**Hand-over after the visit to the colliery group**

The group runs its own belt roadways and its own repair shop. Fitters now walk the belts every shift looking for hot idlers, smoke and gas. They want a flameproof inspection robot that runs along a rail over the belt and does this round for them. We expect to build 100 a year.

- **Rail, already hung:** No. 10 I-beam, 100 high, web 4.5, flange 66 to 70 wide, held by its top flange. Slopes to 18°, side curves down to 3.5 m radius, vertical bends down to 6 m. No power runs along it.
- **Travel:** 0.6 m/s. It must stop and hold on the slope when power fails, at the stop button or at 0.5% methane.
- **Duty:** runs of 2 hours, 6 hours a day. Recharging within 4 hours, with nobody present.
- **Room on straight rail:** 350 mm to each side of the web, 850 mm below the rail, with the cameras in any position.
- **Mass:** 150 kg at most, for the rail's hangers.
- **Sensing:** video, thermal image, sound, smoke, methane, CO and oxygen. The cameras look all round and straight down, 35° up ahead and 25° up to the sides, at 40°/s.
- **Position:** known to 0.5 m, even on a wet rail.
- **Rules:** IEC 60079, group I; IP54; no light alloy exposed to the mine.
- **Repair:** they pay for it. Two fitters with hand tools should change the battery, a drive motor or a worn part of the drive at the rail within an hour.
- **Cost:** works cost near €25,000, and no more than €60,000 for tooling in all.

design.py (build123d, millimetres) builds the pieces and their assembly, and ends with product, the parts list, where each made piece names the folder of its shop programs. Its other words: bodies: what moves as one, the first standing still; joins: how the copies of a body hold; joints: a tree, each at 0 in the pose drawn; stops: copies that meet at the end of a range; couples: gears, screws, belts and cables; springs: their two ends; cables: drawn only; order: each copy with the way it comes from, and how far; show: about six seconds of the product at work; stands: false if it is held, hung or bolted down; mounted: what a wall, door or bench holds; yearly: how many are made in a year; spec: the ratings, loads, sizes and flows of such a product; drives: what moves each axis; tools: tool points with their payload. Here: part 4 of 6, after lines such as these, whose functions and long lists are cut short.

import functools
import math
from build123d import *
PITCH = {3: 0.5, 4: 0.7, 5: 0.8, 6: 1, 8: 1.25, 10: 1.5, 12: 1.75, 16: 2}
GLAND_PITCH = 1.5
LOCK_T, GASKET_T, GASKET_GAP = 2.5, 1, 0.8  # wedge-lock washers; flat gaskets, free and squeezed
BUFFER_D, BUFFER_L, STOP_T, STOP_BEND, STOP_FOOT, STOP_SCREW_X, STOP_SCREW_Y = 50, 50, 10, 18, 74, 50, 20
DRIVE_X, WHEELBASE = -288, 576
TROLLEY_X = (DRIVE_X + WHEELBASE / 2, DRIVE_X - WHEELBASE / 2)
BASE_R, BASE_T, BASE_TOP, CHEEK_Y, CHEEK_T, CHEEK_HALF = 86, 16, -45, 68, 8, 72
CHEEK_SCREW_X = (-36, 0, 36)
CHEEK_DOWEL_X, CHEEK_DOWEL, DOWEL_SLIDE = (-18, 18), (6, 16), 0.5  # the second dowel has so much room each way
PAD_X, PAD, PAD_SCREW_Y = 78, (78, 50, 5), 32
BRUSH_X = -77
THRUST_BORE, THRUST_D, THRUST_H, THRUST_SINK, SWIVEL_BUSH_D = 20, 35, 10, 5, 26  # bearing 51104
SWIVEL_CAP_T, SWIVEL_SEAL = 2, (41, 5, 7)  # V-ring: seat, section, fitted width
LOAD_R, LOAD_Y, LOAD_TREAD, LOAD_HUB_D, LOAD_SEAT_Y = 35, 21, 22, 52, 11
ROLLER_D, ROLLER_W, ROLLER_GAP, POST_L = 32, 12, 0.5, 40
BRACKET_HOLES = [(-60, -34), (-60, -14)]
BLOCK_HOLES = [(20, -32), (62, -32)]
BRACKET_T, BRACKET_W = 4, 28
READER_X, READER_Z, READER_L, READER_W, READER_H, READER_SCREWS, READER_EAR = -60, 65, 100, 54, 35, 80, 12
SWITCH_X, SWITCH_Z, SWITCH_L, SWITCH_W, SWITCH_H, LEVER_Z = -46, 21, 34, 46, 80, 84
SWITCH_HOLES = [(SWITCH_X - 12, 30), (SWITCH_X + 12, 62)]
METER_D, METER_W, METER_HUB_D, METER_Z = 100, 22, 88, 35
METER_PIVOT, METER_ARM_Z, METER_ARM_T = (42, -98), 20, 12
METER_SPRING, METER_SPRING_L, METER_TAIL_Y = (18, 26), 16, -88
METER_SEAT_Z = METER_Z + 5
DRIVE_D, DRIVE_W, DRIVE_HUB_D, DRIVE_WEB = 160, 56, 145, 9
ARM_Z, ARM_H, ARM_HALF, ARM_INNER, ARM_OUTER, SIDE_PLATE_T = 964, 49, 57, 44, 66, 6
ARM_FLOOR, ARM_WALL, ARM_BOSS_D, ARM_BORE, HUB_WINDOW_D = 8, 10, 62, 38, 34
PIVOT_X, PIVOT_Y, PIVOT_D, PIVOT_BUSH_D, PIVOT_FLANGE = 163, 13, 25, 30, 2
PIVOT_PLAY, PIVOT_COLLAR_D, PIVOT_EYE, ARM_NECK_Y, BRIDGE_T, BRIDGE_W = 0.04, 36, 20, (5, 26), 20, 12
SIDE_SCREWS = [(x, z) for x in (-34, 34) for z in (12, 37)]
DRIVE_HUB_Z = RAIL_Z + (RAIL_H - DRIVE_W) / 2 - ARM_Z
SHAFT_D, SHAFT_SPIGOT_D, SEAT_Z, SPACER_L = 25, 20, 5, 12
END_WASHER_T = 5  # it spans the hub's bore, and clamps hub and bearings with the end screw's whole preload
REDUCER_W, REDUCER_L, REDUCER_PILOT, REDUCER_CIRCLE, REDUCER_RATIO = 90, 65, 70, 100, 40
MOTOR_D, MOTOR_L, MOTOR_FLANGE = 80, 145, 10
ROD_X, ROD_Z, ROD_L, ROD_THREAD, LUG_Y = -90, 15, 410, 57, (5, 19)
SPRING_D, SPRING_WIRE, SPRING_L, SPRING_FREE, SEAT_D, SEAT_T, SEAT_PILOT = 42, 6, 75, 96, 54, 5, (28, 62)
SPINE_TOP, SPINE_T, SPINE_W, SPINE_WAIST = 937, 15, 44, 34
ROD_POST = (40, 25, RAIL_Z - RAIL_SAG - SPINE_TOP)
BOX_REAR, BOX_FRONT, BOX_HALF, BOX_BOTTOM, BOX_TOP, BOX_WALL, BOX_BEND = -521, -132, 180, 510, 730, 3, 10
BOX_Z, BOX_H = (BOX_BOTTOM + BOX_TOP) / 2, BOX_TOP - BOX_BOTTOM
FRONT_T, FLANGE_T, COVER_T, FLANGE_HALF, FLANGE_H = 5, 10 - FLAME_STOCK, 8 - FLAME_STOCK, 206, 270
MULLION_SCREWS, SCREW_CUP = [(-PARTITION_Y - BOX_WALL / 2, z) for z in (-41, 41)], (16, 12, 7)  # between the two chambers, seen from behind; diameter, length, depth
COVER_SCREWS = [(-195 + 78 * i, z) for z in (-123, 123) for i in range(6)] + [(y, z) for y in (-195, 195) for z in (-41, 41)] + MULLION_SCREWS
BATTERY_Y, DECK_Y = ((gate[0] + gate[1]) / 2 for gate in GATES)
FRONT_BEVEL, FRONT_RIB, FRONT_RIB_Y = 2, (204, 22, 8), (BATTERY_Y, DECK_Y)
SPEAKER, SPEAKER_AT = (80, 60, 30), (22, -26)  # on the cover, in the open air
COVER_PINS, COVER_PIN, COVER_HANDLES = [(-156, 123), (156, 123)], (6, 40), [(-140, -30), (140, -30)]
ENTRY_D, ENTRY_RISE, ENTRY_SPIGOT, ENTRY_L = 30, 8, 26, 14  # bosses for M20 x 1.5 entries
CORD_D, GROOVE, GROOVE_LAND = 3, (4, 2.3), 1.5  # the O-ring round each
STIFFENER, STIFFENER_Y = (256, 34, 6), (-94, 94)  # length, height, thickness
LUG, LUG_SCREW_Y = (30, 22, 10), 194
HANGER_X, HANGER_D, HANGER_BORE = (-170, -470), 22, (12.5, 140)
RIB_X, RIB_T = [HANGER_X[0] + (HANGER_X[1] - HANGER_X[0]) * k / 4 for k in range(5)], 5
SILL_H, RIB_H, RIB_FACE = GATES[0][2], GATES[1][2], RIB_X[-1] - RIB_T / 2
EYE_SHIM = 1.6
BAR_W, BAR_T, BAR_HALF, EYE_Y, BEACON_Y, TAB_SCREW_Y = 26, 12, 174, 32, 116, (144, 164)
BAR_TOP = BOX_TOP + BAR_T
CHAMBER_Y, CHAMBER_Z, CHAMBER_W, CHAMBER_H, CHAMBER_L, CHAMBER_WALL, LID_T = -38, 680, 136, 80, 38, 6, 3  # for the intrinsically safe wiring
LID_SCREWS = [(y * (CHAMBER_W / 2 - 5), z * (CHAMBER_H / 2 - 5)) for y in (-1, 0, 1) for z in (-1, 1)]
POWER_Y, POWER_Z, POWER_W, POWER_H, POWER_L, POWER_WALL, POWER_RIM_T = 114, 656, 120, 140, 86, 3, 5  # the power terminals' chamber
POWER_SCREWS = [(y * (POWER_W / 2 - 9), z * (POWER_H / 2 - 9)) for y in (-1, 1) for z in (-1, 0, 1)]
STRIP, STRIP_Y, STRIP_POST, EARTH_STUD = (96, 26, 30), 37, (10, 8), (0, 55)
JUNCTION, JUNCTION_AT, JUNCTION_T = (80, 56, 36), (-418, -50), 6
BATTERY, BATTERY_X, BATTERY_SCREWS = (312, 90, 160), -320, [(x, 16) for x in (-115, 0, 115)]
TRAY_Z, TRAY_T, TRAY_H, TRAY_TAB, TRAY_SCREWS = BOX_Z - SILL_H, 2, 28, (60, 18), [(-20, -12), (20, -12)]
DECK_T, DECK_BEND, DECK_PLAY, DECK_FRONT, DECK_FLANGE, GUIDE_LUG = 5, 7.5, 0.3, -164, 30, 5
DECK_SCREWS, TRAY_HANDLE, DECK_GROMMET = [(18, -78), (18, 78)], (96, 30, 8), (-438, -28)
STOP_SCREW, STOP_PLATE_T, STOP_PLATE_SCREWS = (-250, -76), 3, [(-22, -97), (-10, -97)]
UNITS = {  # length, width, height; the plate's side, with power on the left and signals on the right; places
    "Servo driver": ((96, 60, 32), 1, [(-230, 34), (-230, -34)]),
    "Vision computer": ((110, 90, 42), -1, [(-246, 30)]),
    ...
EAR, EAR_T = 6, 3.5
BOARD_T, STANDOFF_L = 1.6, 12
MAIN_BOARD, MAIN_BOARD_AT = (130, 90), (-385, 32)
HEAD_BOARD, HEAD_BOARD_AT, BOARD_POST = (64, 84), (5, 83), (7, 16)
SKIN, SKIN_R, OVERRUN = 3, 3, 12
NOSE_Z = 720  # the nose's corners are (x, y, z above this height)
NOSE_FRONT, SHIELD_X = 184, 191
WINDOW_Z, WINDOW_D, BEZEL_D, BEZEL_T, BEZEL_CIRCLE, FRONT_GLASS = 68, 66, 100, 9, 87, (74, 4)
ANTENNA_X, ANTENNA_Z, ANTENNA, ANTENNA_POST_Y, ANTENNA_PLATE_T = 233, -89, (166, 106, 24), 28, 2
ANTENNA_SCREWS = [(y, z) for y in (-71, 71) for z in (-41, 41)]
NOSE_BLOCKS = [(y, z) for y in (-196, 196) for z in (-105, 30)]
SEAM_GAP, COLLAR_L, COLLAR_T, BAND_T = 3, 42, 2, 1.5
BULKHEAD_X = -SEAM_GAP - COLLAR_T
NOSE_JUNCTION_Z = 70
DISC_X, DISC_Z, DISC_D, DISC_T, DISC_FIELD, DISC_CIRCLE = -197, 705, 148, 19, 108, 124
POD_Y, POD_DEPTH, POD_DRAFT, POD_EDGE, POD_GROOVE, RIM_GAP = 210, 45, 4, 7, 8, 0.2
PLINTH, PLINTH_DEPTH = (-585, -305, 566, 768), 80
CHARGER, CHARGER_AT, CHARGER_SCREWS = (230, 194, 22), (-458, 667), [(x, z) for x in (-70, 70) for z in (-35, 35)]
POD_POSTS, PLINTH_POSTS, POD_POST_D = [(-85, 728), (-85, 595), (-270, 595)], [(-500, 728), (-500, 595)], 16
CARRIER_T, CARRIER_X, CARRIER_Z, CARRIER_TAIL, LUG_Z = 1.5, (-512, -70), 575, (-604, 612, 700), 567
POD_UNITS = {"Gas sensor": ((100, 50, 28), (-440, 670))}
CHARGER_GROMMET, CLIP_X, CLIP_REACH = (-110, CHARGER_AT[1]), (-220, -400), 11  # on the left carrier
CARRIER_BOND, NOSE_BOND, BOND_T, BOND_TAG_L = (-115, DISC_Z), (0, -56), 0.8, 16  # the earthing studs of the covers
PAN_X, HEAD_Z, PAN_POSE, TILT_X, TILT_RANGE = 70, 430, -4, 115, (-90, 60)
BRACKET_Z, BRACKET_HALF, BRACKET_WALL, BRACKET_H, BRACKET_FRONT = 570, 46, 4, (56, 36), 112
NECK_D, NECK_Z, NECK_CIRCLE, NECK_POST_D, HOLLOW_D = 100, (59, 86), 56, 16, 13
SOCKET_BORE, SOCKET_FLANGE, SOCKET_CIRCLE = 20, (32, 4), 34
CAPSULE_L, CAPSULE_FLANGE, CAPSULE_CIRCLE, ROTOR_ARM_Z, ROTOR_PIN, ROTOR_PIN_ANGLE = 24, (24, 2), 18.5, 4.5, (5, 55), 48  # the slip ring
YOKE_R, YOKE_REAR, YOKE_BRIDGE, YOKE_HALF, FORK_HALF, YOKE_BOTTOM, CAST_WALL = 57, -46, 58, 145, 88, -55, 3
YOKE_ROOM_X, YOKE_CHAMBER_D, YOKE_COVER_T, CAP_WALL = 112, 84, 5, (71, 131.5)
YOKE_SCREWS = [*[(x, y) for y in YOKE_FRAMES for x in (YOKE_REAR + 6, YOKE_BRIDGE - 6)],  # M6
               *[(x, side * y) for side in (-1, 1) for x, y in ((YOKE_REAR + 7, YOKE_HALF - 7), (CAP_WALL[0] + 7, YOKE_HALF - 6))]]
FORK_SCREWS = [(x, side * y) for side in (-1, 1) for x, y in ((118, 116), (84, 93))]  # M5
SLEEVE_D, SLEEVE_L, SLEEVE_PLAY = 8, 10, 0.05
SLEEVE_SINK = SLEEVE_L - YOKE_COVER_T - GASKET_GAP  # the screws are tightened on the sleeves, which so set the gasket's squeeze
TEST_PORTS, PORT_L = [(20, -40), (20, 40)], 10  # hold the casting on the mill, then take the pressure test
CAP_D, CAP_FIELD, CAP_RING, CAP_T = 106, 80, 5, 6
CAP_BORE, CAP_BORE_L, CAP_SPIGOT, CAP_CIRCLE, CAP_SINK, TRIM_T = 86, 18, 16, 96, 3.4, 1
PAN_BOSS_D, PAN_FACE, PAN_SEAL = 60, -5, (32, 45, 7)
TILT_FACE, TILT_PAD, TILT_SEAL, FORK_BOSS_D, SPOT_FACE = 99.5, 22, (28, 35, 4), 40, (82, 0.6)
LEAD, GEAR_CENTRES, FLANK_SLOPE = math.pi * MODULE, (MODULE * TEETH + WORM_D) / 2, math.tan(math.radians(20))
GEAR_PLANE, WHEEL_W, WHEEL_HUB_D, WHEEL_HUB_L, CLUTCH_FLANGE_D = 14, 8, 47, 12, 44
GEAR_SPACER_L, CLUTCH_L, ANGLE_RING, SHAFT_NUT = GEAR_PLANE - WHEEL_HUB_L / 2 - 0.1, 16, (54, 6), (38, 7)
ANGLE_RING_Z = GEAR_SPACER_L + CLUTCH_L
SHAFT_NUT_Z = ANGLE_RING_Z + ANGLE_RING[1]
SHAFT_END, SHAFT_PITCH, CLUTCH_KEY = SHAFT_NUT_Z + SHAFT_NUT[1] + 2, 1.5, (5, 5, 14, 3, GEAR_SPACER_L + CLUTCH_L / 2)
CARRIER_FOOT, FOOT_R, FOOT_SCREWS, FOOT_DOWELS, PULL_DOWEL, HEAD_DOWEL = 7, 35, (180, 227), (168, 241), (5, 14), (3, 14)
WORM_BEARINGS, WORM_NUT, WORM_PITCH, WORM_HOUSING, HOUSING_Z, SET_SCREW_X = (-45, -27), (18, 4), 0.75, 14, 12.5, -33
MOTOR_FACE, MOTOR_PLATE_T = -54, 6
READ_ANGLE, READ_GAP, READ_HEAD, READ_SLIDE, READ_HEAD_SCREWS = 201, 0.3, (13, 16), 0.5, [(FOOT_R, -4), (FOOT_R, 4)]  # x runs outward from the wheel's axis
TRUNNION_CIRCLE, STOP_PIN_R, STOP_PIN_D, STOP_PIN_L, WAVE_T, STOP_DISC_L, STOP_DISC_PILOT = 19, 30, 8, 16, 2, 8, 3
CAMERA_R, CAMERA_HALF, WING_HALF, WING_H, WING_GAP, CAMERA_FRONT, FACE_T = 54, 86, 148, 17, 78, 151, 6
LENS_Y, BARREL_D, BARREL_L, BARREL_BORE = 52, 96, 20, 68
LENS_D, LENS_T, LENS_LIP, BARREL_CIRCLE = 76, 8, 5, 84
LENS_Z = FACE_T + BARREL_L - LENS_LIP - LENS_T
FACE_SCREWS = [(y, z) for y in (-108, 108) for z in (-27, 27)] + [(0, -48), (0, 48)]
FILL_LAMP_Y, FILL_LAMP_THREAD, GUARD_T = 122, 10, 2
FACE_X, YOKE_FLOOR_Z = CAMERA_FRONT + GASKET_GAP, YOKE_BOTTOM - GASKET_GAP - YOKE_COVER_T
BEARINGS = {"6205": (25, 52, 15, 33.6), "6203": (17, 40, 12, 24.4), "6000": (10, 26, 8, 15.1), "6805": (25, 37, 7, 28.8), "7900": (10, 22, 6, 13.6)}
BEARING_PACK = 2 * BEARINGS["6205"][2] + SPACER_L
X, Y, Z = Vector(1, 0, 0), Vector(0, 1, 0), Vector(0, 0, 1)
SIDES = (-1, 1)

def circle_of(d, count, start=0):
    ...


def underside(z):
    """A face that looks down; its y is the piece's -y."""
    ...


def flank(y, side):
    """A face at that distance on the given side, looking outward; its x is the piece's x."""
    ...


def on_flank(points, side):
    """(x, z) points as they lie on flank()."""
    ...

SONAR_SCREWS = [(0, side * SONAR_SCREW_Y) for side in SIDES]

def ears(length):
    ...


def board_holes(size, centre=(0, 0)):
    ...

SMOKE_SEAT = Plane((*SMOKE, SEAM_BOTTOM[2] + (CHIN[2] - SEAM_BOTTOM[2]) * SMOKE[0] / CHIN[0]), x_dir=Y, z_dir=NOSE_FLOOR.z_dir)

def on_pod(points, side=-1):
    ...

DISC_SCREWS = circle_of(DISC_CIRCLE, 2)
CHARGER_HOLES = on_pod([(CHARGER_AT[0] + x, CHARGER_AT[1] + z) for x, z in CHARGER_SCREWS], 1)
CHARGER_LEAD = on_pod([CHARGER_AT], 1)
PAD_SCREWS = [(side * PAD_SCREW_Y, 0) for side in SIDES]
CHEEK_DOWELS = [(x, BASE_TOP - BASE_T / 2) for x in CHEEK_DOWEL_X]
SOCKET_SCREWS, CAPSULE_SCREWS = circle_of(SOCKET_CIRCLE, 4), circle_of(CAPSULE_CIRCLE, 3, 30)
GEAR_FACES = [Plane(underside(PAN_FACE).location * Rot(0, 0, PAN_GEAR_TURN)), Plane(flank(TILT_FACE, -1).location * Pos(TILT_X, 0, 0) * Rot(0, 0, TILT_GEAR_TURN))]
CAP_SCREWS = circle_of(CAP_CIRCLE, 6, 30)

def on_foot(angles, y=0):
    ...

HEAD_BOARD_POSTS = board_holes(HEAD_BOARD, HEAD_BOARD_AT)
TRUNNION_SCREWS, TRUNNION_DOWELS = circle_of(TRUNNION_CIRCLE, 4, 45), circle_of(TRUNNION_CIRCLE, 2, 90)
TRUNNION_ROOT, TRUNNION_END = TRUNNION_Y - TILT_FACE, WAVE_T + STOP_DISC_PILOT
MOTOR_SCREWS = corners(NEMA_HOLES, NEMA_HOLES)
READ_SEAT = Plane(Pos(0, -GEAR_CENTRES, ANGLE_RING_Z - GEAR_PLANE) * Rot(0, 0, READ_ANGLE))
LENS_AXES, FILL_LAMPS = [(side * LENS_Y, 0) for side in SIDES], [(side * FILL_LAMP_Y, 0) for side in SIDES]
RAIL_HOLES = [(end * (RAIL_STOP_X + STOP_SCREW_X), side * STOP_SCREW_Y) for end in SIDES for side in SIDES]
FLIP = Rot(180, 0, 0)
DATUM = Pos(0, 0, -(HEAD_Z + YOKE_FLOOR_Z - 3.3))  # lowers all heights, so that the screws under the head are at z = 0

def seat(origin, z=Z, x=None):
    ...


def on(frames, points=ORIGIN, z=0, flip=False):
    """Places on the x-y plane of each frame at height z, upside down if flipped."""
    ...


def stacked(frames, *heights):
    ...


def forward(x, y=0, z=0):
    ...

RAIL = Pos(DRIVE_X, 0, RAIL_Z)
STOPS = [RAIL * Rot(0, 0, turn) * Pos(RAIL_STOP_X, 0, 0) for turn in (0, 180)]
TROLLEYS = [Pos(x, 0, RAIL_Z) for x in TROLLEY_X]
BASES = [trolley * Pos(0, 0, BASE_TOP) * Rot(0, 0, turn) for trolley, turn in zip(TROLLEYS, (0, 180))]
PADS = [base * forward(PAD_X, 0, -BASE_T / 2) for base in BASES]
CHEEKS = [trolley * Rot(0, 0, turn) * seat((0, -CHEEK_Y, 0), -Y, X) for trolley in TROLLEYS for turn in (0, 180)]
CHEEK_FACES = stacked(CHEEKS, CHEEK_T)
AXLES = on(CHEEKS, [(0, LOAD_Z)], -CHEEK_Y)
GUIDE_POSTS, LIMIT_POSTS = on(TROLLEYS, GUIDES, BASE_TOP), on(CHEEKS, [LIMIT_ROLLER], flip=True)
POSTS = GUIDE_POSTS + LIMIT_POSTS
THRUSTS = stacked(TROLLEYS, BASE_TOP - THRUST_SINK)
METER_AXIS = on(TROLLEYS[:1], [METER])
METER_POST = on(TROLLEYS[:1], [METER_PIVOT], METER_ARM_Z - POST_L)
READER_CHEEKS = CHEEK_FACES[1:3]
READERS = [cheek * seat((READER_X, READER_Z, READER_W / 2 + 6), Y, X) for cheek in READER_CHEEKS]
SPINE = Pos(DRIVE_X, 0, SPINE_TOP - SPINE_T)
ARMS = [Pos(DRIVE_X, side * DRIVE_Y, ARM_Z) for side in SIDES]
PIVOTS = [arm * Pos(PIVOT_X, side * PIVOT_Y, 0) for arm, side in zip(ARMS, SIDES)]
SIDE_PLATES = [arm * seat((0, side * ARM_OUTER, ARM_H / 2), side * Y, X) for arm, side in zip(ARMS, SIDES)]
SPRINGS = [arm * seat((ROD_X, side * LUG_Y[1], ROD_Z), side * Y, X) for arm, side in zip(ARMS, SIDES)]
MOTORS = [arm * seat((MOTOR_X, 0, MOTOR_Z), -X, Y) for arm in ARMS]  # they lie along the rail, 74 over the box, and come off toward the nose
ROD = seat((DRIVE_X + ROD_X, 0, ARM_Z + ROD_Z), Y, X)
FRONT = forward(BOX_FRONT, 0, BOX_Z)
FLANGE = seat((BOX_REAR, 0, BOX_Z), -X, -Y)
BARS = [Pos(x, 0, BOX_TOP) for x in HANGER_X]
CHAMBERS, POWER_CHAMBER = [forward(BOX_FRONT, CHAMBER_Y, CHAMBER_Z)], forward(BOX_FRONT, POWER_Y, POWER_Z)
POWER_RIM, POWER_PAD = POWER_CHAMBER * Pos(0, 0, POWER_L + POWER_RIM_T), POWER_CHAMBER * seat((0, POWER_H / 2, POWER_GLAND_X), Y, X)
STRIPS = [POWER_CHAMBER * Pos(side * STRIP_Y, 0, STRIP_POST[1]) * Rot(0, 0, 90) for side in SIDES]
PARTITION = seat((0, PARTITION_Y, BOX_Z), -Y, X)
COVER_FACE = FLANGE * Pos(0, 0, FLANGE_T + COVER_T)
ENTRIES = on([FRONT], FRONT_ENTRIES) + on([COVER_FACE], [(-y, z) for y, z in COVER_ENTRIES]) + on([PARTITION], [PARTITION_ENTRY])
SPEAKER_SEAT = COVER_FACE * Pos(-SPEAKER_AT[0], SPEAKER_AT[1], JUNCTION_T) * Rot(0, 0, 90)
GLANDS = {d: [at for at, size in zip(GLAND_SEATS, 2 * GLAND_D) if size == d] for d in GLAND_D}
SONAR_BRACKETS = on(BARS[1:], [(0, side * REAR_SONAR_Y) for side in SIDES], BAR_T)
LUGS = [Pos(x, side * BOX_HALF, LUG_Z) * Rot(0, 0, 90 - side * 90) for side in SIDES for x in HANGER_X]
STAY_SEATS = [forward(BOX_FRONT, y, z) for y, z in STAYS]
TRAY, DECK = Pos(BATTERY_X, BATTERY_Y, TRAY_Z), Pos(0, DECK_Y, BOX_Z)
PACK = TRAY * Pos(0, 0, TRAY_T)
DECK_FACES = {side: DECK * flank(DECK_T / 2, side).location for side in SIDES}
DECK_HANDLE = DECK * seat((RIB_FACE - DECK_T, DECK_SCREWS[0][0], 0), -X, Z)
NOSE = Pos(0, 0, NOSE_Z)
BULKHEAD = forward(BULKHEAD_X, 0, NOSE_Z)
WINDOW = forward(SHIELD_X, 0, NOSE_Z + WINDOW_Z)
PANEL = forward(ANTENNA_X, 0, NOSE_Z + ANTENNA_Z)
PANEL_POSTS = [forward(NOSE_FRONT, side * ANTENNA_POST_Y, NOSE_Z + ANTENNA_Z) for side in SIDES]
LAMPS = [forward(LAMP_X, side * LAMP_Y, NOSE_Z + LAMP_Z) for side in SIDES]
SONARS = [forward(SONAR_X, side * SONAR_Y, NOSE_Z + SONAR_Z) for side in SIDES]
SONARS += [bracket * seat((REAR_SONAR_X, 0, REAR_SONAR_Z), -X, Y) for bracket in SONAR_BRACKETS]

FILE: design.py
SMOKE_CAN = NOSE * SMOKE_SEAT.location
BLOCKS = [seat((-SEAM_GAP, y, NOSE_Z + z), -X, Y * math.copysign(1, y)) for y, z in NOSE_BLOCKS]
JUNCTIONS = [Pos(*JUNCTION_AT, BOX_TOP + JUNCTION_T) * Rot(0, 0, 90), BULKHEAD * Pos(0, NOSE_JUNCTION_Z, COLLAR_T) * Rot(0, 0, 90)]
PODS = [seat((DISC_X, side * POD_Y, DISC_Z), side * Y, -side * X) for side in SIDES]
POD_POST_SEATS = [on([pod], on_pod(POD_POSTS + PLINTH_POSTS, side), flip=True) for pod, side in zip(PODS, SIDES)]
POD_UNIT_SEATS = {name: on(PODS[:1], on_pod([place])) for name, (_, place) in POD_UNITS.items()}
DECK_UNIT_SEATS = {name: on([DECK_FACES[side]], on_flank(places, side)) for name, (_, side, places) in UNITS.items()}
DECK_EARS = [at for name, (size, _, _) in UNITS.items() for at in on(DECK_UNIT_SEATS[name], ears(size[0]))]
POD_EARS = [at for name, (size, _) in POD_UNITS.items() for at in on(POD_UNIT_SEATS[name], ears(size[0]))]
CLIPS = on(PODS[1:], on_pod([(x, CHARGER_GROMMET[1] + CLIP_REACH) for x in CLIP_X], 1))
# Each earthing stud, with the wall that it passes: in both pods and the nose, then in the steel behind each. Its tag points along x.
BONDS = [*[(seat((DISC_X, side * (POD_Y + POD_DEPTH), DISC_Z), side * Y, X), SKIN) for side in SIDES], (NOSE * forward(NOSE_FRONT, *NOSE_BOND), SKIN),
         *[(seat((CARRIER_BOND[0], side * (POD_Y - CARRIER_T), CARRIER_BOND[1]), -side * Y, -X), CARRIER_T) for side in SIDES], (NOSE * seat((BULKHEAD_X, *NOSE_BOND), -X, Y), COLLAR_T)]
BOND_TAGS = [at * Pos(0, 0, -wall) * FLIP for at, wall in BONDS]
NECK = Pos(PAN_X, 0, HEAD_Z)
HEAD = NECK * Rot(0, 0, PAN_POSE)
TILT = HEAD * Pos(TILT_X, 0, 0)
TILT_ENDS = [TILT * seat((0, 0, 0), side * Y, X) for side in SIDES]
TILT_FACES = stacked(TILT_ENDS, TILT_FACE)
GEARS = [HEAD * face.location for face in GEAR_FACES]
CARRIERS = on(GEARS, [(0, GEAR_CENTRES)], GEAR_PLANE)
WORMS = [carrier * seat((0, 0, 0), X, -Y) for carrier in CARRIERS]
HUBS = [NECK * underside(PAN_FACE).location, TILT_FACES[0]]
READ_HEADS = [carrier * READ_SEAT.location for carrier in CARRIERS]
CAPSULE = HUBS[0] * Pos(0, 0, SHAFT_END)
DISC = TILT_FACES[1] * Pos(0, 0, WAVE_T)
CAPS = stacked(TILT_ENDS, YOKE_HALF + CAP_RING)
YOKE_FLOOR = HEAD * Pos(0, 0, YOKE_BOTTOM - GASKET_GAP)
FACE = TILT * forward(FACE_X)
LENSES = on([FACE], LENS_AXES)
STANDOFFS = on([DECK_FACES[-1]], board_holes(MAIN_BOARD, MAIN_BOARD_AT), -DECK_T)
NECK_SCREWS = on([NECK], circle_of(NECK_CIRCLE, 4, 45), BRACKET_Z + BRACKET_WALL - HEAD_Z)
END_WASHERS = stacked(PIVOTS, ARM_H + PIVOT_FLANGE + 0.2) + stacked(ARMS, DRIVE_HUB_Z + DRIVE_WEB)
SQUEEZE = (GASKET_GAP - GASKET_T) / 2
BIG_BEARINGS = stacked(ARMS, SEAT_Z) + [HEAD * Pos(0, 0, PAN_FACE)]

SEATS = {
    "Rail": [RAIL],
    "Rail stop": STOPS,
    "Rail stop screw": on([RAIL], RAIL_HOLES, -STOP_T, True),
    "Buffer": [stop * seat((0, 0, BASE_TOP - BASE_T / 2), -X) for stop in STOPS],
    "Box tub": [Pos(BOX_REAR, 0, BOX_Z)],
    "Box top": [Pos(BOX_REAR, 0, BOX_TOP - BOX_WALL)],
    "Box front": stacked([FRONT], -FRONT_T),
    "Box rib": [forward(x - RIB_T / 2, DECK_Y, BOX_Z) for x in RIB_X],
    "Front rib": [seat((BOX_FRONT - FRONT_T, y + FRONT_RIB[2] / 2, BOX_Z), -Y, Z) for y in FRONT_RIB_Y],
    "Partition": [PARTITION],
    "Battery rib": [forward(x - RIB_T / 2, BATTERY_Y, BOX_Z) for x in RIB_X],
    "Entry boss": ENTRIES,
    "Stiffener": [COVER_FACE * seat((y - STIFFENER[2] / 2, 0, 0), X, Y) for y in STIFFENER_Y],
    "Cover handle": [at * Rot(0, 0, 90) for at in on([COVER_FACE], COVER_HANDLES)],
    "Cover pin": on([FLANGE], COVER_PINS),
    "Carrier lug": LUGS,
    "Door seal": stacked([FLANGE], FLANGE_T - GROOVE[1] / 2),
    "Battery door seal": stacked([FLANGE], FLANGE_T - GROOVE[1] / 2),
    "Box flange": [FLANGE],
    "Screw cup": on([FLANGE], MULLION_SCREWS),
    "Box cover": [forward(BOX_REAR - FLANGE_T - COVER_T, 0, BOX_Z)],
    "Cover washer": on([COVER_FACE], COVER_SCREWS),
    "Cover screw": on([COVER_FACE], COVER_SCREWS, LOCK_T),
    "Stop button": stacked(ENTRIES[5:6], ENTRY_RISE),
    "Key switch": stacked(ENTRIES[6:7], ENTRY_RISE),
    "Breather": stacked(ENTRIES[7:9], ENTRY_RISE),
    "Cross bar": BARS,
    "Hanger post": stacked(BARS, BAR_T),
    "Eye washer": on(BARS, [(0, side * EYE_Y) for side in SIDES], BAR_T),
    "Lifting eye": on(BARS, [(0, side * EYE_Y) for side in SIDES], BAR_T + EYE_SHIM),
    "Beacon": on(BARS[1:], [(0, -BEACON_Y)], BAR_T),
    "Sonar bracket": SONAR_BRACKETS,
    "Sonar bracket screw": on(SONAR_BRACKETS, SONAR_SCREWS, SKIN),
    "Junction plate": stacked([JUNCTIONS[0], SPEAKER_SEAT], -JUNCTION_T),
    "Junction box": JUNCTIONS,
    "Speaker": [SPEAKER_SEAT],
    "Speaker screw": on([SPEAKER_SEAT], ears(SPEAKER[0]), EAR_T),
    "Junction screw": on(JUNCTIONS, ears(JUNCTION[0]), EAR_T),
    "Terminal chamber": CHAMBERS,
    "Lid gasket": stacked(CHAMBERS, CHAMBER_L + SQUEEZE),
    "Terminal lid": stacked(CHAMBERS, CHAMBER_L + GASKET_GAP),
    "Lid screw": on(CHAMBERS, LID_SCREWS, CHAMBER_L + GASKET_GAP + LID_T) + on([POWER_RIM], POWER_SCREWS, GASKET_GAP + LID_T),
    "Power chamber": [POWER_CHAMBER],
    "Gland pad": [POWER_PAD],
    "Power rim": stacked([POWER_RIM], -POWER_RIM_T),
    "Power gasket": stacked([POWER_RIM], SQUEEZE),
    "Power lid": stacked([POWER_RIM], GASKET_GAP),
    "Strip post": on(STRIPS, ears(STRIP[0]), -STRIP_POST[1]),
    "Terminal strip": STRIPS,
    "Strip screw": on(STRIPS, ears(STRIP[0]), EAR_T),
    "Earth stud": on([POWER_CHAMBER], [EARTH_STUD]),
    "Wall bushing": stacked(ENTRIES[:4], ENTRY_RISE),
    "Battery bushing": stacked(ENTRIES[9:], ENTRY_RISE),
    "Antenna coupler": stacked(ENTRIES[4:5], ENTRY_RISE),
    "Gland": GLANDS[16],
    "Large gland": GLANDS[20],
    "Head bracket": [Pos(PAN_X, 0, BRACKET_Z)],
    "Neck grommet": [Pos(PAN_X, 0, BRACKET_Z + BRACKET_WALL)],
    "Nose stay": STAY_SEATS,
    "Stay screw": stacked(STAY_SEATS, -SEAM_GAP - BOX_FRONT),
    "Battery tray": [TRAY],
    "Tray screw": [seat((RIB_FACE - TRAY_T, BATTERY_Y + y, TRAY_Z + z), -X) for y, z in TRAY_SCREWS],
    "Tray stop": [DECK * forward(RIB_FACE - STOP_PLATE_T)],
    "Tray stop screw": [DECK * seat((RIB_FACE - STOP_PLATE_T, y, z), -X) for y, z in STOP_PLATE_SCREWS],
    "Tray handle": [DECK_HANDLE],
    "Handle screw": on([DECK_HANDLE], [(side * TRAY_HANDLE[0] / 2, 0) for side in SIDES], -DECK_T, True),
    "Battery": [PACK],
    "Battery screw": on([PACK * flank(BATTERY[1] / 2 + TRAY_T, -1).location], BATTERY_SCREWS),
    "Board plate": [DECK],
    "Long deck screw": on([DECK_FACES[1]], on_flank([STOP_SCREW], 1)),
    "Deck screw": [DECK * seat((RIB_FACE - DECK_T, y, z), -X) for y, z in DECK_SCREWS],
    "Deck grommet": on([DECK_FACES[1]], on_flank([DECK_GROMMET], 1)),
    **DECK_UNIT_SEATS,
    "Unit screw": stacked(DECK_EARS, EAR_T),
    "Clinch nut": on(POD_EARS + CLIPS, z=-CARRIER_T, flip=True) + on(JUNCTIONS[1:], ears(JUNCTION[0]), -COLLAR_T, True),
    "Standoff": STANDOFFS,
    "Board screw": stacked(STANDOFFS, STANDOFF_L + BOARD_T) + on([YOKE_FLOOR], HEAD_BOARD_POSTS, BOARD_POST[1] + BOARD_T),
    "Controller board": on([DECK_FACES[-1]], [MAIN_BOARD_AT], STANDOFF_L - DECK_T),
    "Head board": on([YOKE_FLOOR], [HEAD_BOARD_AT], BOARD_POST[1]),
    "Bulkhead": [BULKHEAD],
    "Collar right": [NOSE],
    "Collar left": [NOSE],
    "Nose": [NOSE],
    "Nose block": BLOCKS,
    "Insert": BLOCKS + POD_POST_SEATS[0] + POD_POST_SEATS[1],
    "Shell screw": stacked(BLOCKS, COLLAR_T) + stacked(POD_POST_SEATS[0] + POD_POST_SEATS[1], CARRIER_T),
    "Bezel": [WINDOW],
    "Front glass": [WINDOW],
    "Front camera": stacked([WINDOW], -SKIN),
    "Bezel screw": on([WINDOW], circle_of(BEZEL_CIRCLE, 4, 45), -SKIN - 3, True),
    "Antenna cover": [PANEL],
    "Antenna plate": [PANEL],
    "Antenna": stacked([PANEL], ANTENNA[2] - 8),
    "Antenna cover screw": on([PANEL], ANTENNA_SCREWS, 0, True),
    "Antenna post": PANEL_POSTS,
    "Antenna screw": stacked(PANEL_POSTS, ANTENNA_X - NOSE_FRONT + ANTENNA_PLATE_T) + on(PANEL_POSTS, z=-SKIN - ANTENNA_PLATE_T, flip=True),
    "Antenna backing": on([PANEL], z=NOSE_FRONT - ANTENNA_X - SKIN, flip=True),
    "Antenna grommet": on([PANEL], flip=True) + on([PANEL], z=NOSE_FRONT - ANTENNA_X - SKIN - ANTENNA_PLATE_T, flip=True),
    "Shoulder lamp": LAMPS,
    "Smoke sensor": [SMOKE_CAN],
    "Stud washer": on(LAMPS + [SMOKE_CAN], z=-SKIN, flip=True),
    "Stud nut": on(LAMPS + [SMOKE_CAN], z=-SKIN - 3, flip=True),
    "Sonar": SONARS,
    "Sonar nut": [at for sonar in SONARS for at in (sonar, sonar * Pos(0, 0, -SKIN) * FLIP)],
    "Pod right": PODS[:1],
    "Pod left": PODS[1:],
    "Disc pad": stacked(PODS, POD_DEPTH),
    "Pod disc": stacked(PODS, POD_DEPTH),
    "Disc screw": on(PODS, DISC_SCREWS, POD_DEPTH - SKIN, True),
    "Pod post": POD_POST_SEATS[0] + POD_POST_SEATS[1][: len(POD_POSTS)],
    "Plinth post": POD_POST_SEATS[1][len(POD_POSTS):],
    "Carrier right": [Pos(0, 0, BAR_TOP)],
    "Carrier left": [Pos(0, 0, BAR_TOP)],
    "Carrier screw": [at for side in SIDES for at in on(BARS, [(0, side * y) for y in TAB_SCREW_Y], BAR_T + CARRIER_T)],
    "Lug screw": on(LUGS, [(0, LUG_SCREW_Y - BOX_HALF)], -CARRIER_T, True),
    **POD_UNIT_SEATS,
    "Pod unit screw": stacked(POD_EARS, EAR_T),
    "Charger": on(PODS[1:], CHARGER_LEAD, PLINTH_DEPTH),
    "Charger washer": on(PODS[1:], CHARGER_HOLES, PLINTH_DEPTH - SKIN, True),
    "Charger screw": on(PODS[1:], CHARGER_HOLES, PLINTH_DEPTH - SKIN - 1.6, True),
    "Charger grommet": on(PODS[1:], on_pod([CHARGER_GROMMET], 1)),
    "Cable clip": CLIPS,
    "Clip screw": stacked(CLIPS, 2),
    "Bond washer": [at for at, _ in BONDS],
    "Bond screw": stacked([at for at, _ in BONDS], BOND_T),
    "Bond tag": BOND_TAGS,
    "Bond nut": stacked(BOND_TAGS, BOND_T),
    "Spine": [SPINE],
    "Pivot bridge": on([SPINE], [(PIVOT_X, 0)], SPINE_T),
    "Hanger washer": [Pos(x, 0, SPINE_TOP) for x in HANGER_X],
    "Hanger screw": [Pos(x, 0, SPINE_TOP + LOCK_T) for x in HANGER_X],
    "Trolley base": BASES,
    "Buffer pad": PADS,
    "Pad screw": on(PADS, PAD_SCREWS, PAD[2]),
    "Earthing brush": on(BASES, [(BRUSH_X, 0)]),
    "Swivel bush": on(TROLLEYS, z=BASE_TOP - BASE_T, flip=True),
    "Thrust housing washer": THRUSTS,
    "Thrust shaft washer": THRUSTS,
    "Swivel cap": stacked(THRUSTS, THRUST_H),
    "Swivel seal": stacked(TROLLEYS, BASE_TOP),
    "Kingpin": stacked(THRUSTS, THRUST_H + SWIVEL_CAP_T),
    "Kingpin nut": on([SPINE], [(x - DRIVE_X, 0) for x in TROLLEY_X], flip=True),
    "Trolley cheek": CHEEKS,
    "Cheek screw": on(CHEEK_FACES, [(x, BASE_TOP - BASE_T / 2) for x in CHEEK_SCREW_X]),
    "Cheek dowel": on(CHEEK_FACES, CHEEK_DOWELS, -CHEEK_DOWEL[1]),
    "Load axle": AXLES,
    "Load axle nut": stacked(AXLES, CHEEK_Y + CHEEK_T),
    "Load hub": AXLES,
    "Load tyre": AXLES,
    "Load bearing inner": stacked(AXLES, LOAD_SEAT_Y, LOAD_SEAT_Y + BEARINGS["6203"][2]),
    "Load bearing outer": stacked(AXLES, LOAD_SEAT_Y, LOAD_SEAT_Y + BEARINGS["6203"][2]),
    "Load washer": on(AXLES, z=LOAD_SEAT_Y, flip=True),
    "Load screw": on(AXLES, z=LOAD_SEAT_Y - 2, flip=True),
    "Roller post": POSTS,
    "Roller core": stacked(POSTS, POST_L),
    "Roller": stacked(POSTS, POST_L),
    "Roller screw": stacked(LIMIT_POSTS, POST_L + ROLLER_W),
    "Guide screw": stacked(GUIDE_POSTS, POST_L + ROLLER_W),
    "Guide washer": on(GUIDE_POSTS, z=-BASE_T, flip=True),
    "Guide nut": on(GUIDE_POSTS, z=-BASE_T - 1.6, flip=True),
    "Meter block": CHEEK_FACES[:1],
    "Meter block screw": on(CHEEK_FACES[:1], BLOCK_HOLES, 14),
    "Meter pivot": METER_POST,
    "Meter washer": stacked(METER_POST, POST_L + METER_ARM_T + 0.2),
    "Meter pivot screw": stacked(METER_POST, POST_L + METER_ARM_T + 1.8),
    "Meter arm": stacked(TROLLEYS[:1], METER_ARM_Z),
    "Meter spring": on(CHEEK_FACES[:1], [METER_SPRING]),
    "Meter spring pilot": on(CHEEK_FACES[:1], [METER_SPRING]),
    "Meter axle": METER_AXIS,
    "Meter nut": on(METER_AXIS, z=METER_ARM_Z, flip=True),
    "Meter hub": stacked(METER_AXIS, METER_Z),
    "Meter tyre": stacked(METER_AXIS, METER_Z),
    "Meter bearing inner": stacked(METER_AXIS, METER_SEAT_Z, METER_SEAT_Z + BEARINGS["6000"][2]),
    "Meter bearing outer": stacked(METER_AXIS, METER_SEAT_Z, METER_SEAT_Z + BEARINGS["6000"][2]),
    "Encoder": stacked(METER_AXIS, METER_SEAT_Z + 2 * BEARINGS["6000"][2]),
    "Encoder ring": stacked(METER_AXIS, METER_SEAT_Z + 2 * BEARINGS["6000"][2] + 3),
    "Switch bracket": CHEEK_FACES[:1],
    "Limit switch": CHEEK_FACES[:1],
    "Switch lever": on(CHEEK_FACES[:1], [(SWITCH_X, LEVER_Z)], BRACKET_T + SWITCH_W),
    "Switch screw": on(CHEEK_FACES[:1], SWITCH_HOLES, BRACKET_T + SWITCH_W),
    "Reader bracket": READER_CHEEKS,
    "Bracket screw": on(CHEEK_FACES[:3], BRACKET_HOLES, BRACKET_T),
    "Tag reader": READERS,
    "Reader screw": on(READERS, [(side * READER_SCREWS / 2, 0) for side in SIDES], READER_EAR),
    "Arm pivot": stacked(PIVOTS, SPINE_TOP + BRIDGE_T - ARM_Z),
    "Pivot nut": on(PIVOTS, z=SPINE_TOP - SPINE_T - ARM_Z, flip=True),
    "Pivot bush": [at for pivot in PIVOTS for at in (pivot * FLIP, pivot * Pos(0, 0, ARM_H))],
    "End washer": END_WASHERS,
    "End lock washer": stacked(END_WASHERS, END_WASHER_T),
    "End screw": stacked(END_WASHERS, END_WASHER_T + LOCK_T),
    "Drive arm right": ARMS[:1],
    "Drive arm left": ARMS[1:],
    "Side plate": SIDE_PLATES,
    "Side plate screw": on(SIDE_PLATES, [(x, z - ARM_H / 2) for x, z in SIDE_SCREWS], SIDE_PLATE_T),
    "Drive shaft": ARMS,
    "Wheel key": ARMS,
    "Reducer key": ARMS,
    "Main bearing inner": stacked(BIG_BEARINGS, 0, BEARINGS["6205"][2] + SPACER_L),
    "Main bearing outer": stacked(BIG_BEARINGS, 0, BEARINGS["6205"][2] + SPACER_L),
    "Inner spacer": stacked(BIG_BEARINGS, BEARINGS["6205"][2]),
    "Outer spacer": stacked(BIG_BEARINGS, BEARINGS["6205"][2]),
    "Drive hub": stacked(ARMS, DRIVE_HUB_Z),
    "Drive tyre": stacked(ARMS, DRIVE_HUB_Z),
    "Hub seal": stacked(ARMS, ARM_H),
    "Reducer case": ARMS,
    "Reducer head": MOTORS,
    "Reducer output": ARMS,
    "Reducer input": MOTORS,
    "Reducer screw": on(ARMS, circle_of(REDUCER_CIRCLE, 4, 45), ARM_FLOOR),
    "Drive stator": MOTORS,
    "Drive rotor": MOTORS,
    "Motor screw": on(MOTORS, circle_of(REDUCER_CIRCLE, 4, 45), -MOTOR_FLANGE, True),
    "Rod post": [Pos(DRIVE_X + ROD_X, 0, SPINE_TOP)],
    "Rod post screw": on([SPINE], [(ROD_X + side * ROD_POST[0] / 4, 0) for side in SIDES], 0, True),
    "Cross rod": stacked([ROD], ROD_L / 2),
    "Clamp spring": SPRINGS,
    "Spring seat": stacked(SPRINGS, SPRING_L),
    "Spring nut": stacked(SPRINGS, SPRING_L + SEAT_T),
    "Neck post": on([NECK], circle_of(NECK_CIRCLE, 4, 45), NECK_Z[1]),
    "Neck washer": NECK_SCREWS,
    "Neck screw": stacked(NECK_SCREWS, LOCK_T),
    "Pan shaft": [NECK],
    "Neck socket": stacked([NECK], NECK_Z[1]),
    "Socket screw": on([NECK], SOCKET_SCREWS, NECK_Z[1] + SOCKET_FLANGE[1]),
    "Slip ring": [CAPSULE],
    "Slip ring rotor": [GEARS[0] * Pos(0, 0, SHAFT_END) * Rot(0, 0, ROTOR_PIN_ANGLE)],
    "Rotor pin": on(GEARS[:1], on_foot([ROTOR_PIN_ANGLE]), SHAFT_END + ROTOR_ARM_Z + 3.5 - ROTOR_PIN[1]),
    "Slip ring screw": on([CAPSULE], CAPSULE_SCREWS, CAPSULE_FLANGE[1]),
    "Pan seal": on([HEAD], z=PAN_FACE + BEARING_PACK + PAN_SEAL[2], flip=True),
    "Yoke": [HEAD],
    "Port plug": on([HEAD], TEST_PORTS, YOKE_R),
    "Yoke gasket": stacked([YOKE_FLOOR], SQUEEZE),
    "Yoke cover": [YOKE_FLOOR],
    "Yoke cover screw": on([YOKE_FLOOR], YOKE_SCREWS, -YOKE_COVER_T, True),
    "Dowel sleeve": on([HEAD], YOKE_SCREWS, YOKE_BOTTOM + SLEEVE_SINK, True),
    "Fork screw": on([YOKE_FLOOR], FORK_SCREWS, -YOKE_COVER_T, True),
    "Worm carrier": CARRIERS,
    "Worm carrier screw": on(GEARS, on_foot(FOOT_SCREWS), CARRIER_FOOT),
    "Pull dowel": on(GEARS, on_foot(FOOT_DOWELS), CARRIER_FOOT - PULL_DOWEL[1]),

    "Head dowel": on(TILT_FACES, TRUNNION_DOWELS, TRUNNION_ROOT - HEAD_DOWEL[1] / 2) + on([DISC], TRUNNION_DOWELS, STOP_DISC_L - HEAD_DOWEL[1]),
    "Worm": WORMS,
    "Worm bearing inner": stacked(WORMS, *WORM_BEARINGS),
    "Worm bearing outer": stacked(WORMS, *WORM_BEARINGS),
    "Worm nut": on(WORMS, z=WORM_BEARINGS[0], flip=True),
    "Worm set screw": [worm * seat((0, -5, SET_SCREW_X), -Y) for worm in WORMS],
    "Stepper": stacked(WORMS, MOTOR_FACE),
    "Stepper rotor": [worm * Rot(0, 0, -90) * Pos(0, 0, MOTOR_FACE) for worm in WORMS],
    "Stepper screw": on(WORMS, MOTOR_SCREWS, MOTOR_FACE + MOTOR_PLATE_T),
    "Read head": READ_HEADS,
    "Read head screw": on(READ_HEADS, READ_HEAD_SCREWS, ANGLE_RING[1]),
    "Gear spacer": HUBS,
    "Clutch key": HUBS,
    "Worm wheel": GEARS,
    "Clutch hub": HUBS,
    "Tolerance ring": stacked(HUBS, GEAR_PLANE - WHEEL_W / 2),
    "Angle ring": stacked(HUBS, ANGLE_RING_Z),
    "Shaft nut": stacked(HUBS, SHAFT_NUT_Z),
    "Trunnion bush": stacked([DISC], STOP_DISC_L + 1),
    "Web grommet": stacked(TILT_ENDS[1:], CAST_WALL / 2),
    "Drive trunnion": TILT_FACES[:1],
    "Trunnion washer": stacked(TILT_FACES[:1], SHAFT_END),
    "Trunnion bolt": stacked(TILT_FACES[:1], SHAFT_END + LOCK_T),
    "Cable trunnion": TILT_FACES[1:],
    "Trunnion screw": on([DISC], TRUNNION_SCREWS, STOP_DISC_L),
    "Tilt bearing inner": stacked(TILT_FACES, -BEARINGS["6805"][2]),
    "Tilt bearing outer": stacked(TILT_FACES, -BEARINGS["6805"][2]),
    "Tilt seal": stacked(TILT_FACES, -BEARINGS["6805"][2] - TILT_SEAL[2]),
    "Wave spring": TILT_FACES[1:],
    "Stop disc": [DISC],
    "Stop pin": on(TILT_FACES[1:], [(0, -STOP_PIN_R)], -STOP_PIN_L / 2),
    "Side cap": CAPS,
    "Cap seal": stacked(CAPS, -1.8),
    "Cap screw": on(CAPS, CAP_SCREWS, CAP_T - CAP_SINK),
    "Cap trim": stacked(CAPS, CAP_T - TRIM_T),
    "Camera pod": [TILT],
    "Face gasket": stacked([FACE], SQUEEZE - GASKET_GAP),
    "Face plate": [FACE],
    "Face sleeve": on([FACE], FACE_SCREWS, FACE_T - SLEEVE_L),
    "Face screw": on([FACE], FACE_SCREWS, FACE_T),
    "Thermal window": stacked(LENSES[:1], LENS_Z),
    "Camera window": stacked(LENSES[1:], LENS_Z),
    "Window ring": LENSES,
    "Lens guard": stacked(LENSES[:1], FACE_T + BARREL_L - GUARD_T),
    "Thermal camera": LENSES[:1],
    "Zoom camera": LENSES[1:],
    "Camera screw": on(LENSES, circle_of(BARREL_CIRCLE, 4, 45), -3, True),
    "Fill lamp": on([FACE], FILL_LAMPS, FACE_T),
}


def copies(name, piece):
    return [DATUM * at * piece for at in SEATS[name]]


# ================================================================ materials and finishes
STEEL, PLATE, SHEET, STAINLESS = "mild steel S235", "structural steel S355", "steel DC01", "stainless steel 304"
TURNING, SHAFTS, BRONZE = "free-cutting steel 11SMnPb30", "alloy steel 42CrMo4", "phosphor bronze"
RUBBER = "rubber NBR"
LIGHT_SHEET = "aluminium 5052-H32"  # inside the box only: no light alloy is exposed to the mine
COVERS = "ABS V0"  # all plastic that shows is painted with a static-dissipative coat, under 1 gigaohm, earthed by a stud and a bond lead (IEC 60079-0)
TYRES = "TPU"  # cast polyurethane of 92 Shore A
YELLOW, GREY, DARK, GRAPHITE, HEAD_GREY = "#e4d51f paint", "#8b979c paint", "#2e2f33 paint", "#6f6d72 paint", "#7b7580 paint"
ZINC, BLACK, BROWN, TAN = "zinc steel", "blackened steel", "#6f5c48 plastic", "#94805f plastic"
REDUCER = "right-angle planetary reducer 40:1 (hypoid 4:1, planetary 10:1), frame 90, keyed hollow input and output, 60 N m"
DRIVE_MOTOR = "flameproof brushless servo motor 24 V 200 W 3000 rpm with encoder and 1.3 N m spring brake"
STEPPER = "closed-loop stepper motor NEMA 17 x 60 with built-in driver and encoder, 24 V 2 A, 0.8 N m, RS485"
SLIP_RING = "flanged capsule slip ring 12.9 x 24 with torque arm and plugs, 18 ways, 2 A, with Ethernet pairs"
WORM_BEARING = "sealed angular contact ball bearing 7900, 10 x 22 x 6"
ANGLE_ENCODER = "absolute magnetic ring encoder 25 x 54 with read head, 16 bit, 24 V 0.5 W, RS485"


def thread(d, start, end, pitch=None, male=False):
    return {"male": male, "d": d, "pitch": pitch or PITCH[d], "from": start, "to": end}


def stud(d, z0, z1, pitch=None):
    return thread(d, (0, 0, z0), (0, 0, z1), pitch, True)


ENTRY_THREAD = [stud(20, 0, -ENTRY_L, GLAND_PITCH)]


def bought(name, finish, material, grams=None, **more):
    return {"bought": name, "finish": finish, "material": material, **({"grams": grams} if grams else {}), **more}


MADE = {
    "Rail stop": (PLATE, DARK),
    "Box tub": (PLATE, GREY),
    "Box top": (PLATE, GREY),
    "Box front": (PLATE, GREY),
    "Box rib": (PLATE, GREY),
    "Stiffener": (PLATE, GREY),
    "Carrier lug": (STEEL, GREY),
    "Box flange": (PLATE, GREY),
    "Box cover": (PLATE, GREY),
    "Cross bar": (STEEL, GREY),
    "Hanger post": (STEEL, DARK),
    "Junction plate": (STEEL, GREY),
    "Terminal chamber": (STEEL, GREY),
    "Lid gasket": (RUBBER, "black rubber"),
    "Terminal lid": (STEEL, GREY),
    "Head bracket": (PLATE, GREY),
    "Nose stay": (STEEL, GREY),
    "Battery tray": (LIGHT_SHEET, "aluminium"),
    "Board plate": (LIGHT_SHEET, "aluminium"),
    "Controller board": ("FR4", "green"),
    "Head board": ("FR4", "green"),
    "Bulkhead": (SHEET, YELLOW),
    "Collar right": (SHEET, YELLOW),
    "Collar left": (SHEET, YELLOW),
    "Nose": (COVERS, YELLOW),
    "Nose block": ("ABS", "black plastic"),
    "Bezel": (STEEL, YELLOW),
    "Antenna cover": ("PA12", "#dcdfe0 paint"),
    "Antenna plate": (STAINLESS, "stainless steel"),
    "Antenna post": (TURNING, BLACK),
    "Antenna backing": (STAINLESS, "stainless steel"),
    "Pod right": (COVERS, YELLOW),
    "Pod left": (COVERS, YELLOW),
    "Pod disc": (COVERS, YELLOW),
    "Pod post": ("ABS", "black plastic"),
    "Plinth post": ("ABS", "black plastic"),
    "Carrier right": (PLATE, GREY),
    "Carrier left": (PLATE, GREY),
    "Spine": (PLATE, DARK),
    "Trolley base": (PLATE, BLACK),
    "Swivel bush": (BRONZE, "bronze"),
    "Trolley cheek": (PLATE, ZINC),
    "Load axle": (SHAFTS, BLACK),
    "Load hub": (TURNING, BLACK),
    "Load tyre": (TYRES, BROWN),
    "Roller post": (TURNING, ZINC),
    "Meter block": (STEEL, ZINC),
    "Meter pivot": (BRONZE, "bronze"),
    "Meter arm": (STEEL, ZINC),
    "Meter spring": ("spring steel", "steel"),
    "Meter axle": (SHAFTS, BLACK),
    "Meter hub": (TURNING, BLACK),
    "Meter tyre": (TYRES, TAN),
    "Switch bracket": (PLATE, ZINC),
    "Reader bracket": (PLATE, ZINC),
    "Arm pivot": (SHAFTS, ZINC),
    "Drive arm right": (PLATE, GRAPHITE),
    "Drive arm left": (PLATE, GRAPHITE),
    "Side plate": (STEEL, GRAPHITE),
    "Drive shaft": (SHAFTS, "steel"),
    "Inner spacer": (TURNING, "steel"),
    "Outer spacer": (TURNING, "steel"),
    "Drive hub": ("steel C45", BLACK),
    "Drive tyre": (TYRES, BROWN),
    "Rod post": (STEEL, BLACK),
    "Clamp spring": ("spring steel", "#6b4226 paint"),
    "Spring seat": (TURNING, ZINC),
    "Neck post": (STAINLESS, "#55565c steel"),
    "Pan shaft": (STAINLESS, "#45444a paint"),
    "Yoke": (STAINLESS, HEAD_GREY),
    "Yoke gasket": (RUBBER, "black rubber"),
    "Yoke cover": (STAINLESS, HEAD_GREY),
    "Worm carrier": ("aluminium 6061-T6", "aluminium"),
    "Worm": (SHAFTS, "steel"),
    "Clutch hub": ("steel C45", BLACK),
    "Gear spacer": (TURNING, BLACK),
    "Cable trunnion": (STAINLESS, "stainless steel"),
    "Stop disc": (TURNING, BLACK),
    "Side cap": (STAINLESS, HEAD_GREY),
    "Camera pod": (STAINLESS, HEAD_GREY),
    "Face gasket": (RUBBER, "black rubber"),
    "Face plate": (STAINLESS, HEAD_GREY),
    "Window ring": ("acetal (POM)", "black plastic"),
    "Lens guard": (STAINLESS, "stainless steel"),
    "Drive trunnion": (STAINLESS, "stainless steel"),
    "Cap trim": (STAINLESS, HEAD_GREY),
    "Entry boss": (STEEL, GREY),
    "Tray stop": (LIGHT_SHEET, "aluminium"),
    "Sonar bracket": (STEEL, GREY),
    "Buffer pad": (STEEL, BLACK),
    "Swivel cap": (TURNING, ZINC),
    "Battery rib": (PLATE, GREY),
    "Partition": (PLATE, GREY),
    "Front rib": (PLATE, GREY),
    "Power chamber": (STEEL, GREY),
    "Gland pad": (STEEL, GREY),
    "Power rim": (STEEL, GREY),
    "Power gasket": (RUBBER, "black rubber"),
    "Power lid": (STEEL, GREY),
    "Strip post": (STEEL, GREY),
    "Pivot bridge": (PLATE, DARK),
    "Screw cup": (STEEL, GREY),
}
# The stud nut has the sizes of ISO 4035; with its fine thread it is sold as ISO 8675
STANDARD = {
    "Rail stop screw": "ISO4762 M8x20",
    "Cover screw": "ISO4762 M8x20",
    "Cover pin": "ISO2338 6x40",
    "Sonar bracket screw": "ISO4762 M6x12",
    "Eye washer": "ISO7089 M8",
    "Junction screw": "ISO4762 M4x8",
    "Lid screw": "ISO4762 M5x12",
    "Gland": "GLAND M16",
    "Stay screw": "ISO4762 M8x16",
    "Tray screw": "ISO4762 M5x8",
    "Deck screw": "ISO4762 M5x12",
    "Long deck screw": "ISO4762 M4x20",
    "Tray stop screw": "ISO4762 M4x8",
    "Handle screw": "ISO4762 M4x12",
    "Unit screw": "ISO4762 M4x8",
    "Clinch nut": "CLINCH M4",
    "Standoff": "STANDOFF M3x12",
    "Board screw": "ISO4762 M3x6",
    "Insert": "INSERT M4x8",
    "Shell screw": "ISO4762 M4x10",
    "Bezel screw": "ISO4762 M3x10",
    "Antenna cover screw": "TAPPING 4.2x13",
    "Antenna screw": "ISO4762 M6x12",
    "Stud washer": "ISO7089 M16",
    "Stud nut": "ISO4035 M16x1.5",
    "Disc screw": "TAPPING 4.2x13",
    "Carrier screw": "ISO4762 M6x12",
    "Lug screw": "ISO4762 M6x12",
    "Pod unit screw": "ISO4762 M4x8",
    "Charger screw": "ISO4762 M6x12",
    "Hanger screw": "ISO4762 M12x35",
    "Kingpin nut": "ISO4035 M16",
    "Cheek screw": "ISO4762 M8x20",
    "Cheek dowel": "ISO2338 6x16",
    "Pad screw": "ISO4762 M6x12",
    "Load axle nut": "ISO7040 M12",
    "Load bearing inner": "BEARING 6203",
    "Load bearing outer": "BEARING 6203",
    "Load screw": "ISO7380 M8x16",
    "Roller screw": "ISO4762 M8x60",
    "Guide screw": "ISO4762 M8x80",
    "Guide washer": "ISO7089 M8",
    "Guide nut": "ISO7040 M8",
    "Meter block screw": "ISO4762 M6x20",
    "Meter washer": "ISO7089 M8",
    "Meter pivot screw": "ISO4762 M8x70",
    "Meter spring pilot": "ISO4762 M4x6",
    "Meter nut": "ISO7040 M8",
    "Meter bearing inner": "BEARING 6000",
    "Meter bearing outer": "BEARING 6000",
    "Switch screw": "ISO4762 M4x50",
    "Bracket screw": "ISO4762 M6x10",
    "Reader screw": "ISO4762 M4x16",
    "Pivot nut": "ISO7040 M16",
    "End screw": "ISO4762 M8x20",
    "Side plate screw": "ISO4762 M6x16",
    "Main bearing inner": "BEARING 6205",
    "Main bearing outer": "BEARING 6205",
    "Reducer screw": "ISO4762 M6x20",
    "Motor screw": "ISO4762 M6x20",
    "Rod post screw": "ISO4762 M8x30",
    "Spring nut": "ISO7040 M16",
    "Neck screw": "ISO4762 M8x70",
    "Port plug": "ISO4026 M8x10",
    "Yoke cover screw": "ISO7380 M6x20",  # class 10.9, as the fork screws
    "Worm carrier screw": "ISO4762 M4x12",
    "Head dowel": "ISO2338 3x14",
    "Worm set screw": "ISO4026 M3x3",
    "Stepper screw": "ISO7380 M3x10",
    "Read head screw": "ISO7380 M3x12",
    "Trunnion bolt": "ISO4762 M8x90",
    "Trunnion screw": "ISO4762 M3x55",
    "Tilt bearing inner": "BEARING 6805",
    "Tilt bearing outer": "BEARING 6805",
    "Stop pin": "ISO2338 8x16",
    "Cap seal": "ORING 83x1.5",
    "Cap screw": "ISO7380 M4x10",
    "Face screw": "ISO7380 M5x16",
    "Camera screw": "ISO4762 M3x10",
    "Speaker screw": "ISO4762 M4x8",
    "Strip screw": "ISO4762 M4x8",
    "Battery screw": "ISO7380 M5x8",
    "Clip screw": "ISO4762 M4x8",
    "Bond washer": "ISO7089 M4",
    "Bond screw": "ISO4762 M4x10",
    "Bond nut": "ISO4032 M4",
    "Fork screw": "ISO7380 M5x12",
    "Socket screw": "ISO4762 M4x10",
    "Slip ring screw": "ISO7380 M3x8",
    "Rotor pin": "ISO2338 5x55",
}
BOUGHT = {
    "Rail": bought("I-beam rail GB/T 706 No. 10, 2200 long", "#9fb0b8 paint", STEEL, threads=[thread(8, (x, y, 0), (x, y, 8)) for x, y in RAIL_HOLES]),
    "Buffer": bought("cellular polyurethane buffer 50 x 50 with M8 x 10 stud, 45 J", "black foam", "foam", 70, threads=[stud(8, 0, -STOP_T)]),
    "Door seal": bought("O-ring 248 x 3 NBR", "black rubber", "rubber NBR", 7),
    "Cover washer": bought("wedge-lock washer pair DIN 25201 M8", "zinc steel", "steel", 1.5),
    "Cover handle": bought("weld-on bow handle 110 x 45 x 10", GREY, STEEL, 105),
    "Stop button": bought("flameproof mushroom stop button, M20 x 1.5, 2 NC, 24 V 2 A", "red plastic", "brass", 140, threads=ENTRY_THREAD),
    "Key switch": bought("flameproof key switch, M20 x 1.5, 1 NO, 24 V 2 A", "brass", "brass", 130, threads=ENTRY_THREAD),
    "Lifting eye": bought("lifting eye bolt DIN 580 M8", "zinc steel", "steel", 50, threads=[stud(8, 0, -13)]),
    "Beacon": bought("intrinsically safe LED beacon on a stalk, 12 V 1 W, M12 stud", "#c9ccd6 plastic", "PC", 260, threads=[stud(12, 0, -11)]),
    "Junction box": bought("intrinsically safe junction box, 10 entries, 12 V 1 A", "#23406e plastic", "PC", 140),
    "Wall bushing": bought("flameproof potted bushing with terminals, M20 x 1.5, 4 cores of 25 A and 14 of 2 A", "brass", "brass", 90, threads=ENTRY_THREAD),
    "Antenna coupler": bought("flameproof coaxial antenna coupler with intrinsically safe output, M20 x 1.5, 50 ohm, to 6 GHz", "stainless steel", "stainless steel", 130, threads=ENTRY_THREAD),
    "Large gland": bought("cable gland M20 x 1.5 for cable of 6 to 12", "brass", "brass", 32, threads=[stud(20, 0, -8, GLAND_PITCH)]),
    "Neck grommet": bought("nylon snap bush for a 30 hole", "black plastic", "PA6", 2),
    "Battery": bought("LiFePO4 battery pack 25.6 V 40 Ah with BMS protection, on-off input and thermistor", "#2b5fa8 plastic", "PP", 8800,
                      threads=[thread(5, (x, -BATTERY[1] / 2, z), (x, 8 - BATTERY[1] / 2, z)) for x, z in BATTERY_SCREWS]),
    "Tray handle": bought("bow handle 96 x 30 x 8, tapped M4", "black aluminium", "aluminium", 19, threads=[thread(4, (side * TRAY_HANDLE[0] / 2, 0, 0), (side * TRAY_HANDLE[0] / 2, 0, 9)) for side in SIDES]),
    "Servo driver": bought("brushless servo driver 24 V, 12 A, 30 A peak, CAN, with brake output and STO input", "black aluminium", "aluminium", 230),
    "Vision computer": bought("fanless vision computer 24 V 20 W", "aluminium", "aluminium", 520),
    "Contactor": bought("DC contactor 24 V coil 3 W, 50 A, with mirror contact", "black plastic", "PA6-GF30", 170),
    "Brake relay": bought("force-guided safety relay 24 V coil 0.8 W, 4 NO of 6 A and 1 NC", "yellow plastic", "PA6-GF30", 50),
    "Brake chopper": bought("brake chopper with resistor, clamps at 30 V, 400 W for 2 s", "black aluminium", "aluminium", 130),
    "Charge relay": bought("two-pole DC relay 24 V coil 1 W, 20 A", "black plastic", "PA6-GF30", 45),
    "Blocking diode": bought("ideal diode module 60 V 20 A", "black plastic", "PA6-GF30", 20),
    "Fuse holder": bought("fuse block with fuses of 40 A, 15 A and two of 5 A, 58 V", "black plastic", "PA6-GF30", 45),
    "Radio": bought("5G and Wi-Fi router with Ethernet switch, 24 V 6 W", "dark grey paint", "aluminium", 180),
    "Barrier": bought("intrinsically safe supply with signal and Ethernet barriers, 24 V to 12 V 1.5 A", "#2f6fd0 plastic", "PA6", 150),
    "Front glass": bought("toughened glass disc 74 x 4, tinted", "#1c1820 glass", "glass", 43),
    "Front camera": bought("intrinsically safe IP camera with flange, 12 V 3 W", "black plastic", "PC", 320),
    "Antenna": bought("self-adhesive 5G and Wi-Fi patch antenna with coaxial lead", "green", "FR4", 50),
    "Antenna grommet": bought("nylon snap bush for a 10 hole", "black plastic", "PA6", 0.4),
    "Shoulder lamp": bought("intrinsically safe LED lamp 12 V 3 W, ribbed, with M16 x 1.5 stud", "#77767e steel", "stainless steel", 380, threads=[stud(16, 0, -14, GLAND_PITCH)]),
    "Smoke sensor": bought("intrinsically safe smoke sensor 12 V 0.3 W, RS485, with M16 x 1.5 stud", "chrome", "stainless steel", 110, threads=[stud(16, 0, -14, GLAND_PITCH)]),
    "Sonar": bought("ultrasonic barrel sensor M18 x 1, 12 V 0.4 W", "#5c5c62 steel", "brass", 60, threads=[stud(18, 17, -28, 1)]),
    "Sonar nut": bought("sensor lock nut M18 x 1", "chrome", "brass", 8, threads=[thread(18, (0, 0, 0), (0, 0, 4), 1)]),
    "Disc pad": bought("conductive EPDM gasket ring 146 x 110 x 1.2, squeezed to 1", "black rubber", "rubber EPDM", 9),
    "Gas sensor": bought("intrinsically safe methane, CO, oxygen, temperature and humidity sensor, 12 V 0.8 W", "#8d909a plastic", "PC", 180),
    "Speaker": bought("intrinsically safe IP intercom: speaker, amplifier, microphone and codec, Ethernet, 12 V 2 W", "black plastic", "PC", 160),
    "Charger": bought("encapsulated wireless charging receiver 29 V 350 W, Ex ma I, in a static-dissipative case of under 1 gigaohm", "#b9c0c4 plastic", "PC", 1300, threads=[thread(6, (x, y, 0), (x, y, 12)) for x, y in CHARGER_SCREWS]),
    "Charger washer": bought("large washer ISO 7093 M6", "zinc steel", "steel", 3),
    "Hanger washer": bought("wedge-lock washer pair DIN 25201 M12", "zinc steel", "steel", 3),
    "Thrust housing washer": bought("thrust ball bearing 51104", "steel", "steel", 14),
    "Thrust shaft washer": bought("thrust ball bearing 51104", "steel", "steel", 26),
    "Kingpin": bought("shoulder screw ISO 7379 20 x 25, M16", "blackened steel", "steel", 160, threads=[stud(16, -25, -47)]),
    "Swivel seal": bought("V-ring VA-40 NBR", "black rubber", "rubber NBR", 4),
    "Earthing brush": bought("spring-loaded carbon earthing brush with M6 stud, 10 of stroke", "brass", "brass", 35, threads=[stud(6, 0, -10)]),
    "Hub seal": bought("V-ring VS-35 NBR", "black rubber", "rubber NBR", 4),
